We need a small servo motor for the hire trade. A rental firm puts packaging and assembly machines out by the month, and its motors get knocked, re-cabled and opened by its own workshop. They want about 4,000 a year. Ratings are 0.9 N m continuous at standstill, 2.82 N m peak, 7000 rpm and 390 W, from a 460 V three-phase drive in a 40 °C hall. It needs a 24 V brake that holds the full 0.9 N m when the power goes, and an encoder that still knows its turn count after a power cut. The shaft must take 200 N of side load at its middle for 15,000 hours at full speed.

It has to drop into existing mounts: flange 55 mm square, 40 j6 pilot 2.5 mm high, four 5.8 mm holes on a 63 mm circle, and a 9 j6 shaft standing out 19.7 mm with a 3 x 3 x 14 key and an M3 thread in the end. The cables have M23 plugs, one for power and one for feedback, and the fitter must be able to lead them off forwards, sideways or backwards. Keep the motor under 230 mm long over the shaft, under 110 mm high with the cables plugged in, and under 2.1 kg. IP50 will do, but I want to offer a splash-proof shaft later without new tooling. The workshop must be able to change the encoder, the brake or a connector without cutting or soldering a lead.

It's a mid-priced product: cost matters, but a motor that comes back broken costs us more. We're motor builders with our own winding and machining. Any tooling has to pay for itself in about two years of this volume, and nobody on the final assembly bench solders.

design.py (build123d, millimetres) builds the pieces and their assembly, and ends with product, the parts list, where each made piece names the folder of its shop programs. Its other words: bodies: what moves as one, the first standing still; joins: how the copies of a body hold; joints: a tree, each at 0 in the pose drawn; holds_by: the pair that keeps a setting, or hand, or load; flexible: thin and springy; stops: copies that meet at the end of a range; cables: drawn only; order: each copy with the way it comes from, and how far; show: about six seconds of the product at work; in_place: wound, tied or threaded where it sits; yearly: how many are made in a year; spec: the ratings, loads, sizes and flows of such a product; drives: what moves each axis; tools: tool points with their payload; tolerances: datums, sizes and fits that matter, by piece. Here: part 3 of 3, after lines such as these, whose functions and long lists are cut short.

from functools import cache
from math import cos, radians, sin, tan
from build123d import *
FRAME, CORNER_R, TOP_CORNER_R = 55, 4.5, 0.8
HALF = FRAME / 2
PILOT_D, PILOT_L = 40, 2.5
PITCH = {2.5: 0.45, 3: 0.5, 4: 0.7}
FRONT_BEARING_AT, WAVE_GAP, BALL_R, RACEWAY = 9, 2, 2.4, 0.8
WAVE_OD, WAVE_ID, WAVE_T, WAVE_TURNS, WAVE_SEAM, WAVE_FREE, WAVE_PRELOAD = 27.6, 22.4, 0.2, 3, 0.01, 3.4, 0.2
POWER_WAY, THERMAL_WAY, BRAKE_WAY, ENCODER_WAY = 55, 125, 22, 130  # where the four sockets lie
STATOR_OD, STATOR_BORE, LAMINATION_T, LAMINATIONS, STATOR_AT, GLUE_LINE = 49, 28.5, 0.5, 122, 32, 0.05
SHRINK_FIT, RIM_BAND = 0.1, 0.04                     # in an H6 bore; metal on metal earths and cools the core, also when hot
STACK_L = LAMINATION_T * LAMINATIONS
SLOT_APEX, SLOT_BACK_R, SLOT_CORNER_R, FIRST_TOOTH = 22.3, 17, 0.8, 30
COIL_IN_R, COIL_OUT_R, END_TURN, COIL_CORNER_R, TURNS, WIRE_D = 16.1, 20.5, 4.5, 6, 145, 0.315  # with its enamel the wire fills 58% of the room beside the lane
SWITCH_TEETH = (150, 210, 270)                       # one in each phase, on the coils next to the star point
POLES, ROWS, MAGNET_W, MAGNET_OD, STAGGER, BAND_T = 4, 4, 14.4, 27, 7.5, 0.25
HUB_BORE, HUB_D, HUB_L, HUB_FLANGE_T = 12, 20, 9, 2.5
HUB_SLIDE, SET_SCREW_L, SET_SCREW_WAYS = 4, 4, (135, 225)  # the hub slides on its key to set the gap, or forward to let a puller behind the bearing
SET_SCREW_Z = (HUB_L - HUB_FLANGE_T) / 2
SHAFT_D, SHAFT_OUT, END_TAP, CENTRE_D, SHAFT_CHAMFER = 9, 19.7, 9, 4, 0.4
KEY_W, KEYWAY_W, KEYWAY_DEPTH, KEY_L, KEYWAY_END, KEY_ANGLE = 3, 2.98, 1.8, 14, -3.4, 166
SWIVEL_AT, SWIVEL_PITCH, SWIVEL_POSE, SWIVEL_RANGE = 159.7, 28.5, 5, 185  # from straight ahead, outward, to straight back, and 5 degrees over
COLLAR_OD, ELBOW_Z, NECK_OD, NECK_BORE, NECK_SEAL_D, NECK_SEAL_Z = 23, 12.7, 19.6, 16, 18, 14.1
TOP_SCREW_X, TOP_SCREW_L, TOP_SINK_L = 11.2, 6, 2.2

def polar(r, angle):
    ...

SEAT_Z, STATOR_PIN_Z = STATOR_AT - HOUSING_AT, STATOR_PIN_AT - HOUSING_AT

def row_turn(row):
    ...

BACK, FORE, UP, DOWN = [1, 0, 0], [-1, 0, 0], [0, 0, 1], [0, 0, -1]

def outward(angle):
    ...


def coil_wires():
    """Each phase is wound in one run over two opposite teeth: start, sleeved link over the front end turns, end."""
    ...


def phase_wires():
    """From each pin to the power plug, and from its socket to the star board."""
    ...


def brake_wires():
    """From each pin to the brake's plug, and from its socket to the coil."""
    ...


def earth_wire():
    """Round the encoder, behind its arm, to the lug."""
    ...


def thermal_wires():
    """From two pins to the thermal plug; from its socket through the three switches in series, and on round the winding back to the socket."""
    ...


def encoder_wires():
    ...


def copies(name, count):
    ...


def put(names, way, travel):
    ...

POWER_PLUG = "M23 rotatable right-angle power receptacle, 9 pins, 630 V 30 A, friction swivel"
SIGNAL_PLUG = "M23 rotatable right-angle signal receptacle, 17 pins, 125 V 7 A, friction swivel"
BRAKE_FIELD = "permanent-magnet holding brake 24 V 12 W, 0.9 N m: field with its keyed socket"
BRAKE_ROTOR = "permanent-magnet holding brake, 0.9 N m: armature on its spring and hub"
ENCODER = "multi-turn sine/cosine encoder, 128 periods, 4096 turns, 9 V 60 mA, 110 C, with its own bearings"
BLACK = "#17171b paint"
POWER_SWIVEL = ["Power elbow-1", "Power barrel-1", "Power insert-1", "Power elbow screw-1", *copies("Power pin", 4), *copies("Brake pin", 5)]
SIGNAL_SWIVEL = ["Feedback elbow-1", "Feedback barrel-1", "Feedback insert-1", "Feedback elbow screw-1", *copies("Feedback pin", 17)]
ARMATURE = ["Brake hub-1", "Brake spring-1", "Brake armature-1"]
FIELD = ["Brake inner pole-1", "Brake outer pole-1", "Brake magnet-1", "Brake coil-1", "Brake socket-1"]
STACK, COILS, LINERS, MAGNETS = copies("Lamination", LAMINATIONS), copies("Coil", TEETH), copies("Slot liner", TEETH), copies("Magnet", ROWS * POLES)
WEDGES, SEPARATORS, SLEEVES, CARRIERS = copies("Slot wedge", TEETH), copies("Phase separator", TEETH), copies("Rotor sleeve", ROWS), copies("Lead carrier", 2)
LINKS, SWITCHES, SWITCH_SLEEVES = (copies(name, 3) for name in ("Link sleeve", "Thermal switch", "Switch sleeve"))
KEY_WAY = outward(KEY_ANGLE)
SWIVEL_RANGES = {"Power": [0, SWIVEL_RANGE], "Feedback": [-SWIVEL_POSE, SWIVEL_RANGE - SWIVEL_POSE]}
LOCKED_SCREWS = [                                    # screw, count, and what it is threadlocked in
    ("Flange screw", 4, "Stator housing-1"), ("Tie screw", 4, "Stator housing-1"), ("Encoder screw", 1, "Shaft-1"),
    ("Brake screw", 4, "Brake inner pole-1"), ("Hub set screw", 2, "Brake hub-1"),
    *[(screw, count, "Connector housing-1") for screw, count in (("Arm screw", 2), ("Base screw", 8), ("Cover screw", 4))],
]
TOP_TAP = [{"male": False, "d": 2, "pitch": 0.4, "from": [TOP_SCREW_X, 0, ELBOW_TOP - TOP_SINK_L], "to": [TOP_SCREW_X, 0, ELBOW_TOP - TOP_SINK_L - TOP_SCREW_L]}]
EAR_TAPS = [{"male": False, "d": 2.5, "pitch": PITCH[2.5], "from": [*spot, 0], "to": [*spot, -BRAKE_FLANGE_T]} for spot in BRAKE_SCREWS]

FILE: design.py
HUB_TAPS = [{"male": False, "d": 3, "pitch": PITCH[3], "from": [*polar(HUB_D / 2, way), SET_SCREW_Z], "to": [*polar(HUB_BORE / 2, way), SET_SCREW_Z]} for way in SET_SCREW_WAYS]
TOP_THREAD = [{"male": True, "d": 2, "pitch": 0.4, "from": [0, 0, 0], "to": [0, 0, -TOP_SCREW_L]}]

product = {
    "name": "Rotary servo motor, 55 mm frame, with brake and multi-turn encoder",
    "yearly": 4000,
    "pieces": {
        "Stator housing": {"folder": "stator_housing", "material": "aluminium 6063-T6", "finish": BLACK},
        "Front flange": {"folder": "front_flange", "material": "aluminium A380", "finish": BLACK},  # its masked pilot stays bright
        "Middle housing": {"folder": "middle_housing", "material": "aluminium A380", "finish": BLACK},
        "Connector housing": {"folder": "connector_housing", "material": "aluminium A380", "finish": BLACK},
        "Rear cover": {"folder": "rear_cover", "material": "aluminium A380", "finish": BLACK},
        "Shaft": {"folder": "shaft", "material": "alloy steel 42CrMo4", "finish": "steel"},
        "Rotor sleeve": {"folder": "rotor_sleeve", "material": "sintered steel", "finish": "steel"},  # a soft-magnetic iron grade
        "Lamination": {"folder": "lamination", "material": "electrical steel M400-50A", "finish": "steel"},  # annealed as sold, with a C5 insulating coat on both faces
        "End insulator": {"folder": "end_insulator", "material": "PPS-GF40", "finish": "#d9d2b8 plastic"},
        "Lead carrier": {"folder": "lead_carrier", "material": "PPS-GF40", "finish": "#d9d2b8 plastic"},
        "Star board": {"folder": "star_board", "material": "FR4", "finish": "green plastic"},
        "Warning label": {"bought": "hot-surface warning label ISO 7010 W017, 25 mm, self-adhesive, 150 C", "finish": "yellow plastic", "grams": 0.1},
        "Slot liner": {"bought": "folded aramid paper slot liner 0.25 mm, class H", "material": "card", "finish": "#e8dfc0 plastic", "grams": 0.5},
        "Phase separator": {"bought": "folded aramid paper phase separator 0.25 mm, class H", "material": "card", "finish": "#e8dfc0 plastic", "grams": 0.2},
        "Slot wedge": {"bought": "glass-epoxy slot wedge 6 x 0.4, class H", "material": "FR4", "finish": "#b9b06a plastic", "grams": 0.3},
        "Link sleeve": {"bought": "silicone-coated glass sleeving, 0.5 mm bore, 2.5 kV, class H", "material": "fabric", "finish": "white plastic", "grams": 0.1},
        "Coil": {"bought": f"enamelled copper wire {WIRE_D} mm, grade 2, inverter duty, class H, {TURNS} turns", "material": "copper", "finish": "copper", "grams": 17},
        "Thermal switch": {"bought": "bimetal thermal switch 160 C, normally closed, 500 V 1 A, with double-insulated 4 kV leads", "finish": "white plastic", "grams": 0.5},
        "Switch sleeve": {"bought": "three-ply polyimide sleeve, 0.4 mm wall, reinforced insulation for 600 V, 6 kV impulse", "finish": "#b8742a plastic", "grams": 0.1},
        "Stator potting": {"bought": "ceramic-filled epoxy potting resin, class H 180 C, 0.8 W/m K", "material": "resin", "finish": "#2b2b2e plastic", "grams": 43},
        "Phase socket": {"bought": "keyed crimp socket, 3 poles at 3 mm, 600 V 8.5 A, 125 C", "finish": "black plastic", "grams": 1},
        "Phase plug": {"bought": "keyed latching crimp plug, 3 poles at 3 mm, 600 V 8.5 A, 125 C", "finish": "black plastic", "grams": 0.7},
        "Thermal socket": {"bought": "keyed crimp socket, 2 of 3 poles at 3 mm, second coding, 600 V, 125 C", "finish": "white plastic", "grams": 0.9},
        "Thermal plug": {"bought": "keyed latching crimp plug, 2 of 3 poles at 3 mm, second coding, 600 V, 125 C", "finish": "white plastic", "grams": 0.6},
        "Brake plug": {"bought": "keyed latching crimp plug, 2 poles at 2 mm, 100 V 2 A, 125 C", "finish": "grey plastic", "grams": 0.3},
        "Magnet": {"bought": "neodymium arc magnet N42UH, 27 x 21 x 14.4 x 15.2, bevelled, unmagnetised", "finish": "nickel", "grams": 5.1},
        "Rotor band": {"bought": "aramid tape in epoxy", "material": "fabric", "finish": "#c9a43a plastic", "grams": 1.8},  # the balancing putty is left off
        "Output key": {"bought": "parallel key DIN 6885 AB 3 x 3 x 14", "material": "steel C45", "finish": "steel", "grams": 1},
        "Sleeve key": {"bought": "parallel key DIN 6885 A 3 x 3 x 36", "material": "steel C45", "finish": "steel", "grams": 2.5},
        "Hub key": {"bought": "parallel key DIN 6885 A 3 x 3 x 6", "material": "steel C45", "finish": "steel", "grams": 0.4},
        "Front bearing inner ring": {"bought": "BEARING 6001"},  # both bearings are sealed, C3, with grease for 160 C
        "Front bearing outer ring": {"bought": "BEARING 6001"},
        "Rear bearing inner ring": {"bought": "BEARING 6000"},
        "Rear bearing outer ring": {"bought": "BEARING 6000"},
        "Wave washer": {"bought": f"nested wave spring washer for a 28 mm bearing bore, {WAVE_TURNS} turns of {WAVE_T} strip, free height {WAVE_FREE}, 50 N at {WAVE_GAP}", "material": "spring steel", "finish": "blackened steel", "grams": 1, "flexible": True},
        "Bearing retaining ring": {"bought": "retaining ring DIN 471 10 x 1", "material": "spring steel", "finish": "blackened steel", "grams": 0.4, "flexible": True},
        "Brake hub": {"bought": BRAKE_ROTOR, "finish": "steel", "grams": 21, "threads": HUB_TAPS},
        "Brake spring": {"bought": BRAKE_ROTOR, "finish": "blackened steel", "grams": 0.9},
        "Brake armature": {"bought": BRAKE_ROTOR, "finish": "steel", "grams": 10},
        "Brake inner pole": {"bought": BRAKE_FIELD, "finish": "zinc steel", "grams": 34, "threads": EAR_TAPS},
        "Brake outer pole": {"bought": BRAKE_FIELD, "finish": "zinc steel", "grams": 26},
        "Brake magnet": {"bought": BRAKE_FIELD, "finish": "nickel", "grams": 9},
        "Brake coil": {"bought": BRAKE_FIELD, "finish": "copper", "grams": 18},
        "Brake socket": {"bought": BRAKE_FIELD, "finish": "grey plastic", "grams": 0.4},
        "Encoder case": {"bought": ENCODER, "finish": "aluminium", "grams": 36},
        "Encoder shaft": {"bought": ENCODER, "finish": "steel", "grams": 7},
        "Code disc": {"bought": ENCODER, "finish": "clear", "grams": 1},
        "Encoder board": {"bought": ENCODER, "finish": "green plastic", "grams": 8},
        "Encoder cap": {"bought": ENCODER, "finish": "#2a4f8f plastic", "grams": 14},
        "Torque arm": {"bought": ENCODER, "finish": "steel", "grams": 2},
        "Encoder plug": {"bought": "keyed crimp plug, 8 poles, 50 V 1 A", "finish": "white plastic", "grams": 0.4},
        "Lead sleeve": {"bought": "silicone-coated glass sleeving, 9 mm bore", "material": "fabric", "finish": "white plastic", "grams": 0.3},
        "Earth lug": {"bought": "earth ring terminal M3, 0.5 mm2", "material": "copper", "finish": "zinc steel", "grams": 0.4},
        "Earth washer": {"bought": "serrated lock washer DIN 6798 A 3.2", "material": "spring steel", "finish": "zinc steel", "grams": 0.06},  # drawn without its teeth
        "Power base": {"bought": POWER_PLUG, "finish": BLACK, "grams": 26},
        "Power elbow": {"bought": POWER_PLUG, "finish": BLACK, "grams": 48, "threads": TOP_TAP},
        "Power barrel": {"bought": POWER_PLUG, "finish": "nickel", "grams": 14},
        "Power insert": {"bought": POWER_PLUG, "finish": "#a8391f plastic", "grams": 5},
        "Power pin": {"bought": POWER_PLUG, "finish": "gold", "grams": 0.7},
        "Brake pin": {"bought": POWER_PLUG, "finish": "gold", "grams": 0.2},
        "Power elbow screw": {"bought": POWER_PLUG, "finish": "blackened steel", "grams": 0.3, "threads": TOP_THREAD},
        "Power swivel clip": {"bought": POWER_PLUG, "material": "spring steel", "finish": "steel", "grams": 0.3, "flexible": True},
        "Power swivel seal": {"bought": POWER_PLUG, "material": "rubber FKM", "finish": "black rubber", "grams": 0.1},
        "Feedback base": {"bought": SIGNAL_PLUG, "finish": BLACK, "grams": 26},
        "Feedback elbow": {"bought": SIGNAL_PLUG, "finish": BLACK, "grams": 48, "threads": TOP_TAP},
        "Feedback barrel": {"bought": SIGNAL_PLUG, "finish": "nickel", "grams": 14},
        "Feedback insert": {"bought": SIGNAL_PLUG, "finish": "dark grey plastic", "grams": 5},
        "Feedback pin": {"bought": SIGNAL_PLUG, "finish": "gold", "grams": 0.15},
        "Feedback elbow screw": {"bought": SIGNAL_PLUG, "finish": "blackened steel", "grams": 0.3, "threads": TOP_THREAD},
        "Feedback swivel clip": {"bought": SIGNAL_PLUG, "material": "spring steel", "finish": "steel", "grams": 0.3, "flexible": True},
        "Feedback swivel seal": {"bought": SIGNAL_PLUG, "material": "rubber FKM", "finish": "black rubber", "grams": 0.1},
        "End O-ring": {"bought": "ORING 45.5x1.5", "material": "rubber FKM"},
        "Middle O-ring": {"bought": "ORING 47.5x1.5", "material": "rubber FKM"},
        "Base O-ring": {"bought": "ORING 15x1.5", "material": "rubber FKM"},
        "Dowel": {"bought": "ISO2338 2x6"},
        "Stator pin": {"bought": "ISO2338 2x4"},
        "Hub set screw": {"bought": "ISO4026 M3x4"},
        "Flange screw": {"bought": "ISO4762 M3x12", "finish": "blackened steel"},
        "Tie screw": {"bought": "ISO4762 M3x60", "finish": "blackened steel"},
        "Cover screw": {"bought": "ISO7045 M3x25", "finish": "blackened steel"},
        "Brake screw": {"bought": "ISO4762 M2.5x10"},  # tightened to 0.25 N m only, and threadlocked: the field's ears stand free and are the bearing's clamp
        "Encoder screw": {"bought": "ISO4762 M3x25"},
        "Arm screw": {"bought": "ISO4762 M2.5x5"},
        "Earth screw": {"bought": "ISO7045 M3x6"},
        "Base screw": {"bought": "ISO4762 M2.5x6", "finish": "blackened steel"},
    },
    "bodies": {
        "frame": ["Stator housing-1"],
        "rotor": [
            "Shaft-1", "Output key-1", "Sleeve key-1", "Hub key-1", *SLEEVES, *MAGNETS, "Rotor band-1", "Front bearing inner ring-1", "Rear bearing inner ring-1",
            "Bearing retaining ring-1", *ARMATURE, *copies("Hub set screw", 2), "Encoder shaft-1", "Code disc-1", "Encoder screw-1",
        ],
        "power elbow": POWER_SWIVEL,
        "feedback elbow": SIGNAL_SWIVEL,
    },

    "joins": [
        *[[a, b, "weld"] for a, b in zip(STACK, STACK[1:])],  # three laser seams along the notches
        *[[sheet, "Stator housing-1", "press"] for sheet in STACK],  # shrunk in, with the housing at 200 C
        *[[coil, insulator, "tie"] for coil in COILS for insulator in copies("End insulator", 2)],
        *[[paper, coil, "glue"] for papers in (LINERS, WEDGES, SEPARATORS) for paper, coil in zip(papers, COILS)],  # the potting resin bonds all that it wets
        ["End insulator-1", STACK[0], "glue"], ["End insulator-2", STACK[-1], "glue"], ["Star board-1", "End insulator-2", "glue"],
        *[[switch, sleeve, "glue"] for switch, sleeve in zip(SWITCHES, SWITCH_SLEEVES)],
        *[[sleeve, COILS[(tooth - FIRST_TOOTH) // 60], "glue"] for sleeve, tooth in zip(SWITCH_SLEEVES, SWITCH_TEETH)],
        *[[name, "Stator potting-1", "glue"] for name in ("Stator housing-1", "Star board-1", *LINKS, *CARRIERS)],  # housing and potted stator are one spare part
        *[[f"{name} socket-1", carrier, "glue"] for name, carrier in zip(("Phase", "Thermal"), CARRIERS)],  # epoxy, also along the leads; the fork's lugs take the plug's push and pull
        *[[f"{name} plug-1", f"{name} socket-1", "snap"] for name in ("Phase", "Thermal", "Brake")],
        *[[sleeve, "Shaft-1", "glue"] for sleeve in SLEEVES],  # retaining compound carries the torque; the key sets the rows' angles
        *[[magnet, SLEEVES[k // POLES], "glue"] for k, magnet in enumerate(MAGNETS)],
        *[["Rotor band-1", magnet, "glue"] for magnet in MAGNETS],
        *[[name, "Shaft-1", "press"] for name in ("Output key-1", "Sleeve key-1", "Hub key-1", "Front bearing inner ring-1", "Rear bearing inner ring-1")],  # keyways N9, journals k5
        ["Bearing retaining ring-1", "Shaft-1", "snap"],
        *[[pin, "Stator housing-1", "press"] for pin in ("Dowel-1", "Dowel-2", "Stator pin-1")], ["Dowel-3", "Middle housing-1", "press"], ["Dowel-4", "Connector housing-1", "press"],  # m6 in H7, drawn at nominal size
        ["Encoder plug-1", "Encoder cap-1", "press"],  # it clicks in behind a detent
        *[[f"{name} {inner}-1", f"{name} {outer}-1", "press"] for name in ("Power", "Feedback") for inner, outer in (("barrel", "elbow"), ("insert", "barrel"))],  # as their maker fixes them
        *[[name, host, "glue"] for screw, count, host in LOCKED_SCREWS for name in copies(screw, count)],  # medium-strength threadlocker, which hand tools undo
        ["Lead sleeve-1", "Power base-1", "glue"], ["Lead sleeve-2", "Feedback base-1", "glue"],  # silicone
        ["Warning label-1", "Stator housing-1", "glue"],
    ],
    "joints": [
        {"name": "shaft", "type": "hinge", "on": "frame", "moves": "rotor", "at": [0, 0, HALF], "axis": BACK},
        {"name": "power swivel", "type": "hinge", "on": "frame", "moves": "power elbow", "at": [SWIVEL_AT, SWIVEL_PITCH / 2, FRAME + ELBOW_Z], "axis": DOWN,
         "range": SWIVEL_RANGES["Power"], "holds_by": ["Power base-1", "Power elbow-1"]},
        {"name": "feedback swivel", "type": "hinge", "on": "frame", "moves": "feedback elbow", "at": [SWIVEL_AT, -SWIVEL_PITCH / 2, FRAME + ELBOW_Z], "axis": UP,
         "range": SWIVEL_RANGES["Feedback"], "holds_by": ["Feedback base-1", "Feedback elbow-1"]},
    ],
    "stops": [{"joint": f"{name.lower()} swivel", "at": end, "between": [f"{name} elbow-1", f"{name} base-1"]} for name, ends in SWIVEL_RANGES.items() for end in ends],
    # 2 x 145 turns a phase, magnets at 110 C: 0.9 N m at 1.7 A crest, over 2.82 N m at 6.0 A; 347 V between lines at 7000 rpm when cold.
    # At 0.9 N m the 10.3 ohm phases lose 64 W hot, and the released brake 12 W. Housing and mounting plate pass 76 W at 0.71 K/W: 94 C at 40 C ambient.
    # Resin, liner, core and shrink fit pass the 64 W at 0.38 K/W: 118 C in the winding. With the rotor locked, the hottest phase reaches 143 C; its own switch opens at 160 C.
    "drives": [{"joint": "shaft", "by": ["Coil-1", "Magnet-1"], "rated": 0.9, "peak": 2.82, "speed": 42000, "brake": True}],
    "tools": [{"on": "Shaft-1", "at": [-SHAFT_OUT / 2, 0, HALF], "payload_kg": 0}],  # a motor has no payload; the shaft's loads are under spec
    # Rails; all come from the drive's cabinet, which also holds the fuses, the brake's varistor and the stop circuit that cuts the phases and the brake's supply. Leads are PTFE, 200 C:
    #   460 V three-phase, 1.7 A crest, 6.0 A peak: power pins A, B, C, 0.5 mm2 leads, phase plug, star board, coils U, V, W in that order and back through the star
    #   earth: power pin D, 0.5 mm2 lead, lug on the connector housing's bare seat; on through the bare joint faces and the shrink fit to the core
    #   24 V, 0.5 A from the brake relay: power pins F and G, 0.25 mm2 leads, brake plug, brake coil
    #   9 V, 60 mA from the feedback input: pins 11 and 12, encoder plug; sine, cosine and data return on pins 1 to 6
    #   thermal input, 24 V 10 mA: feedback pins 13 and 14, thermal plug, three switches in series, in reinforced insulation and a carrier of their own
    "cables": [*coil_wires(), *phase_wires(), *brake_wires(), earth_wire(), *thermal_wires(), *encoder_wires()],
    "order": [
        *[{"group": f"sleeved switch {k}", "steps": [{"put": [SWITCH_SLEEVES[k]]}, put(SWITCHES[k], outward(tooth + 90), 12)]} for k, tooth in enumerate(SWITCH_TEETH)],
        {"group": "stator", "steps": [
            {"put": STACK[:1]}, *[put(sheet, BACK, 5) for sheet in STACK[1:]],
            put("End insulator-1", FORE, 10), put("End insulator-2", BACK, 10), put(LINERS, BACK, 80),
            {"put": COILS, "in_place": "wound"}, put(WEDGES, BACK, 85), put(SEPARATORS, BACK, 85), *[{"put": [link], "in_place": "threaded"} for link in LINKS],
            *[put(f"@sleeved switch {k}", BACK, 15) for k in range(3)], put("Star board-1", BACK, 10), put(CARRIERS, BACK, 10),
            put("Phase socket-1", outward(POWER_WAY), 10), put("Thermal socket-1", outward(THERMAL_WAY), 10),
        ]},
        {"group": "flange", "steps": [{"put": ["Front flange-1"]}, put("End O-ring-1", BACK, 10)]},
        # Each row's magnets are bonded between its nibs, flush with its ends on a plate, and cured; the rotor is magnetised once it is banded
        *[{"group": f"row {row}", "steps": [
            {"put": [SLEEVES[row]]}, *[put(MAGNETS[POLES * row + k], outward(KEY_ANGLE + 90 * k + row_turn(row)), 15) for k in range(POLES)],
        ]} for row in range(ROWS)],
        {"group": "rear housing", "steps": [{"put": ["Connector housing-1"]}, put("Dowel-4", BACK, 10)]},
        {"group": "rotor", "steps": [
            {"put": ["Shaft-1"]}, put("Sleeve key-1", KEY_WAY, 10), *[put(f"@row {row}", BACK, 140) for row in range(ROWS)], {"put": ["Rotor band-1"], "in_place": "wound"},
            put("Hub key-1", KEY_WAY, 10), put(ARMATURE, BACK, 55), put(FIELD, BACK, 45),
            # Both bearings are pressed on by their inner rings, with the bare shaft's far end on the anvil; the housing then slides over the rear one
            put(["Front bearing inner ring-1", "Front bearing outer ring-1"], FORE, 40), put(["Rear bearing inner ring-1", "Rear bearing outer ring-1"], BACK, 25),
            put("Bearing retaining ring-1", BACK, 15), put("@rear housing", BACK, 30),
            put(copies("Brake screw", 4), BACK, 45),  # crosswise in two rounds, with a torque driver set to 0.25 N m
            # The gap lies open all round: with the brake released and the shaft pushed rearward by 50 N, the hub is slid up to a 0.2 feeler gauge and locked
            *[put(f"Hub set screw-{k + 1}", outward(KEY_ANGLE + way), 15) for k, way in enumerate(SET_SCREW_WAYS)],
        ]},
        {"group": "middle", "steps": [{"put": ["Middle housing-1"]}, put("Middle O-ring-1", FORE, 10), put("Middle O-ring-2", BACK, 10), put("Dowel-3", BACK, 10)]},
        {"group": "cover", "steps": [{"put": ["Rear cover-1"]}, put("End O-ring-2", FORE, 10)]},
        {"put": ["Stator housing-1"]}, put("Dowel-1", FORE, 10), put("Dowel-2", BACK, 10), put("Stator pin-1", DOWN, 10), put("@stator", BACK, 100),
        {"put": ["Stator potting-1"], "in_place": "poured"},  # the mandrel holds both sockets in place while it cures
        put("@flange", FORE, 20), put(copies("Flange screw", 4), FORE, 20), put("Wave washer-1", BACK, 150), put("@middle", BACK, 60),
        # The rotor goes in with brake and connector housing; the stator's sockets enter their windows, and no lead is loose
        put("@rotor", BACK, 180), put(copies("Tie screw", 4), BACK, 80),
        put(copies("Base O-ring", 2), UP, 10),
        # Each connector comes whole, crimped to its leads and plugs on the bench. The plugs drop through the wire hole, and it is screwed down with a ball-end key,
        # its elbow swung aside; here base and elbow go on apart
        *[put([f"{name} base-1", f"{name} swivel seal-1", f"{name} swivel clip-1"], UP, 25) for name in ("Power", "Feedback")],
        put(copies("Base screw", 8), UP, 25), put(copies("Lead sleeve", 2), UP, 25), put(POWER_SWIVEL, UP, 15), put(SIGNAL_SWIVEL, UP, 40),
        put(["Phase plug-1", "Thermal plug-1", "Brake plug-1"], BACK, 40), put("Earth washer-1", BACK, 35), put("Earth lug-1", BACK, 35), put("Earth screw-1", BACK, 40),
        # The flat and the arm clock the encoder, and the brake holds the shaft against its screw; at the final test the commutation offset is written into it
        put(["Encoder case-1", "Encoder shaft-1", "Code disc-1", "Encoder board-1", "Encoder cap-1", "Torque arm-1"], BACK, 30),
        put("Encoder screw-1", BACK, 35), put(copies("Arm screw", 2), BACK, 40), put("Encoder plug-1", outward(ENCODER_WAY), 15),
        put("@cover", BACK, 20), put(copies("Cover screw", 4), BACK, 30), put("Output key-1", KEY_WAY, 10),
        put("Warning label-1", UP, 10),
    ],
    "tolerances": {
        "Shaft": {"features": [{"at": [0, SHAFT_D / 2, -SHAFT_OUT / 2], "size": [-0.002, 0.007]}]},  # the output end, j6
        "Front flange": {"features": [{"at": [PILOT_D / 2, 0, -PILOT_L / 2], "size": [-0.005, 0.011]}]},  # the pilot, j6
        "Stator housing": {"features": [{"at": [STATOR_OD / 2, 0, SEAT_Z + STACK_L / 2], "size": "H6"}]},
        "Lamination": {"features": [{"at": [(STATOR_OD + SHRINK_FIT) / 2, 0, LAMINATION_T / 2], "size": [-RIM_BAND, RIM_BAND]}]},
    },
    "show": [
        {"move": {"shaft": 90}, "seconds": 0.6}, {"move": {"shaft": -180}, "seconds": 0.8}, {"move": {"shaft": 1080}, "seconds": 1.8},
        {"move": {"power swivel": 120, "feedback swivel": 120}, "seconds": 1.2}, {"move": {"power swivel": 0, "feedback swivel": 0, "shaft": 0}, "seconds": 1.6},
    ],
    "spec": {
        "grams": 2000, "size": [217.7, FRAME, 96.4], "volts": 460, "watts": 390, "ip": 50,
        "mates": [["Front flange-1", "PCD 63"]],
        "loads": [{"on": "Shaft-1", "newtons": 200, "way": DOWN, "at": [-SHAFT_OUT / 2, 0, HALF]}, {"joint": "shaft", "newton_metres": 2.82}],
    },
}
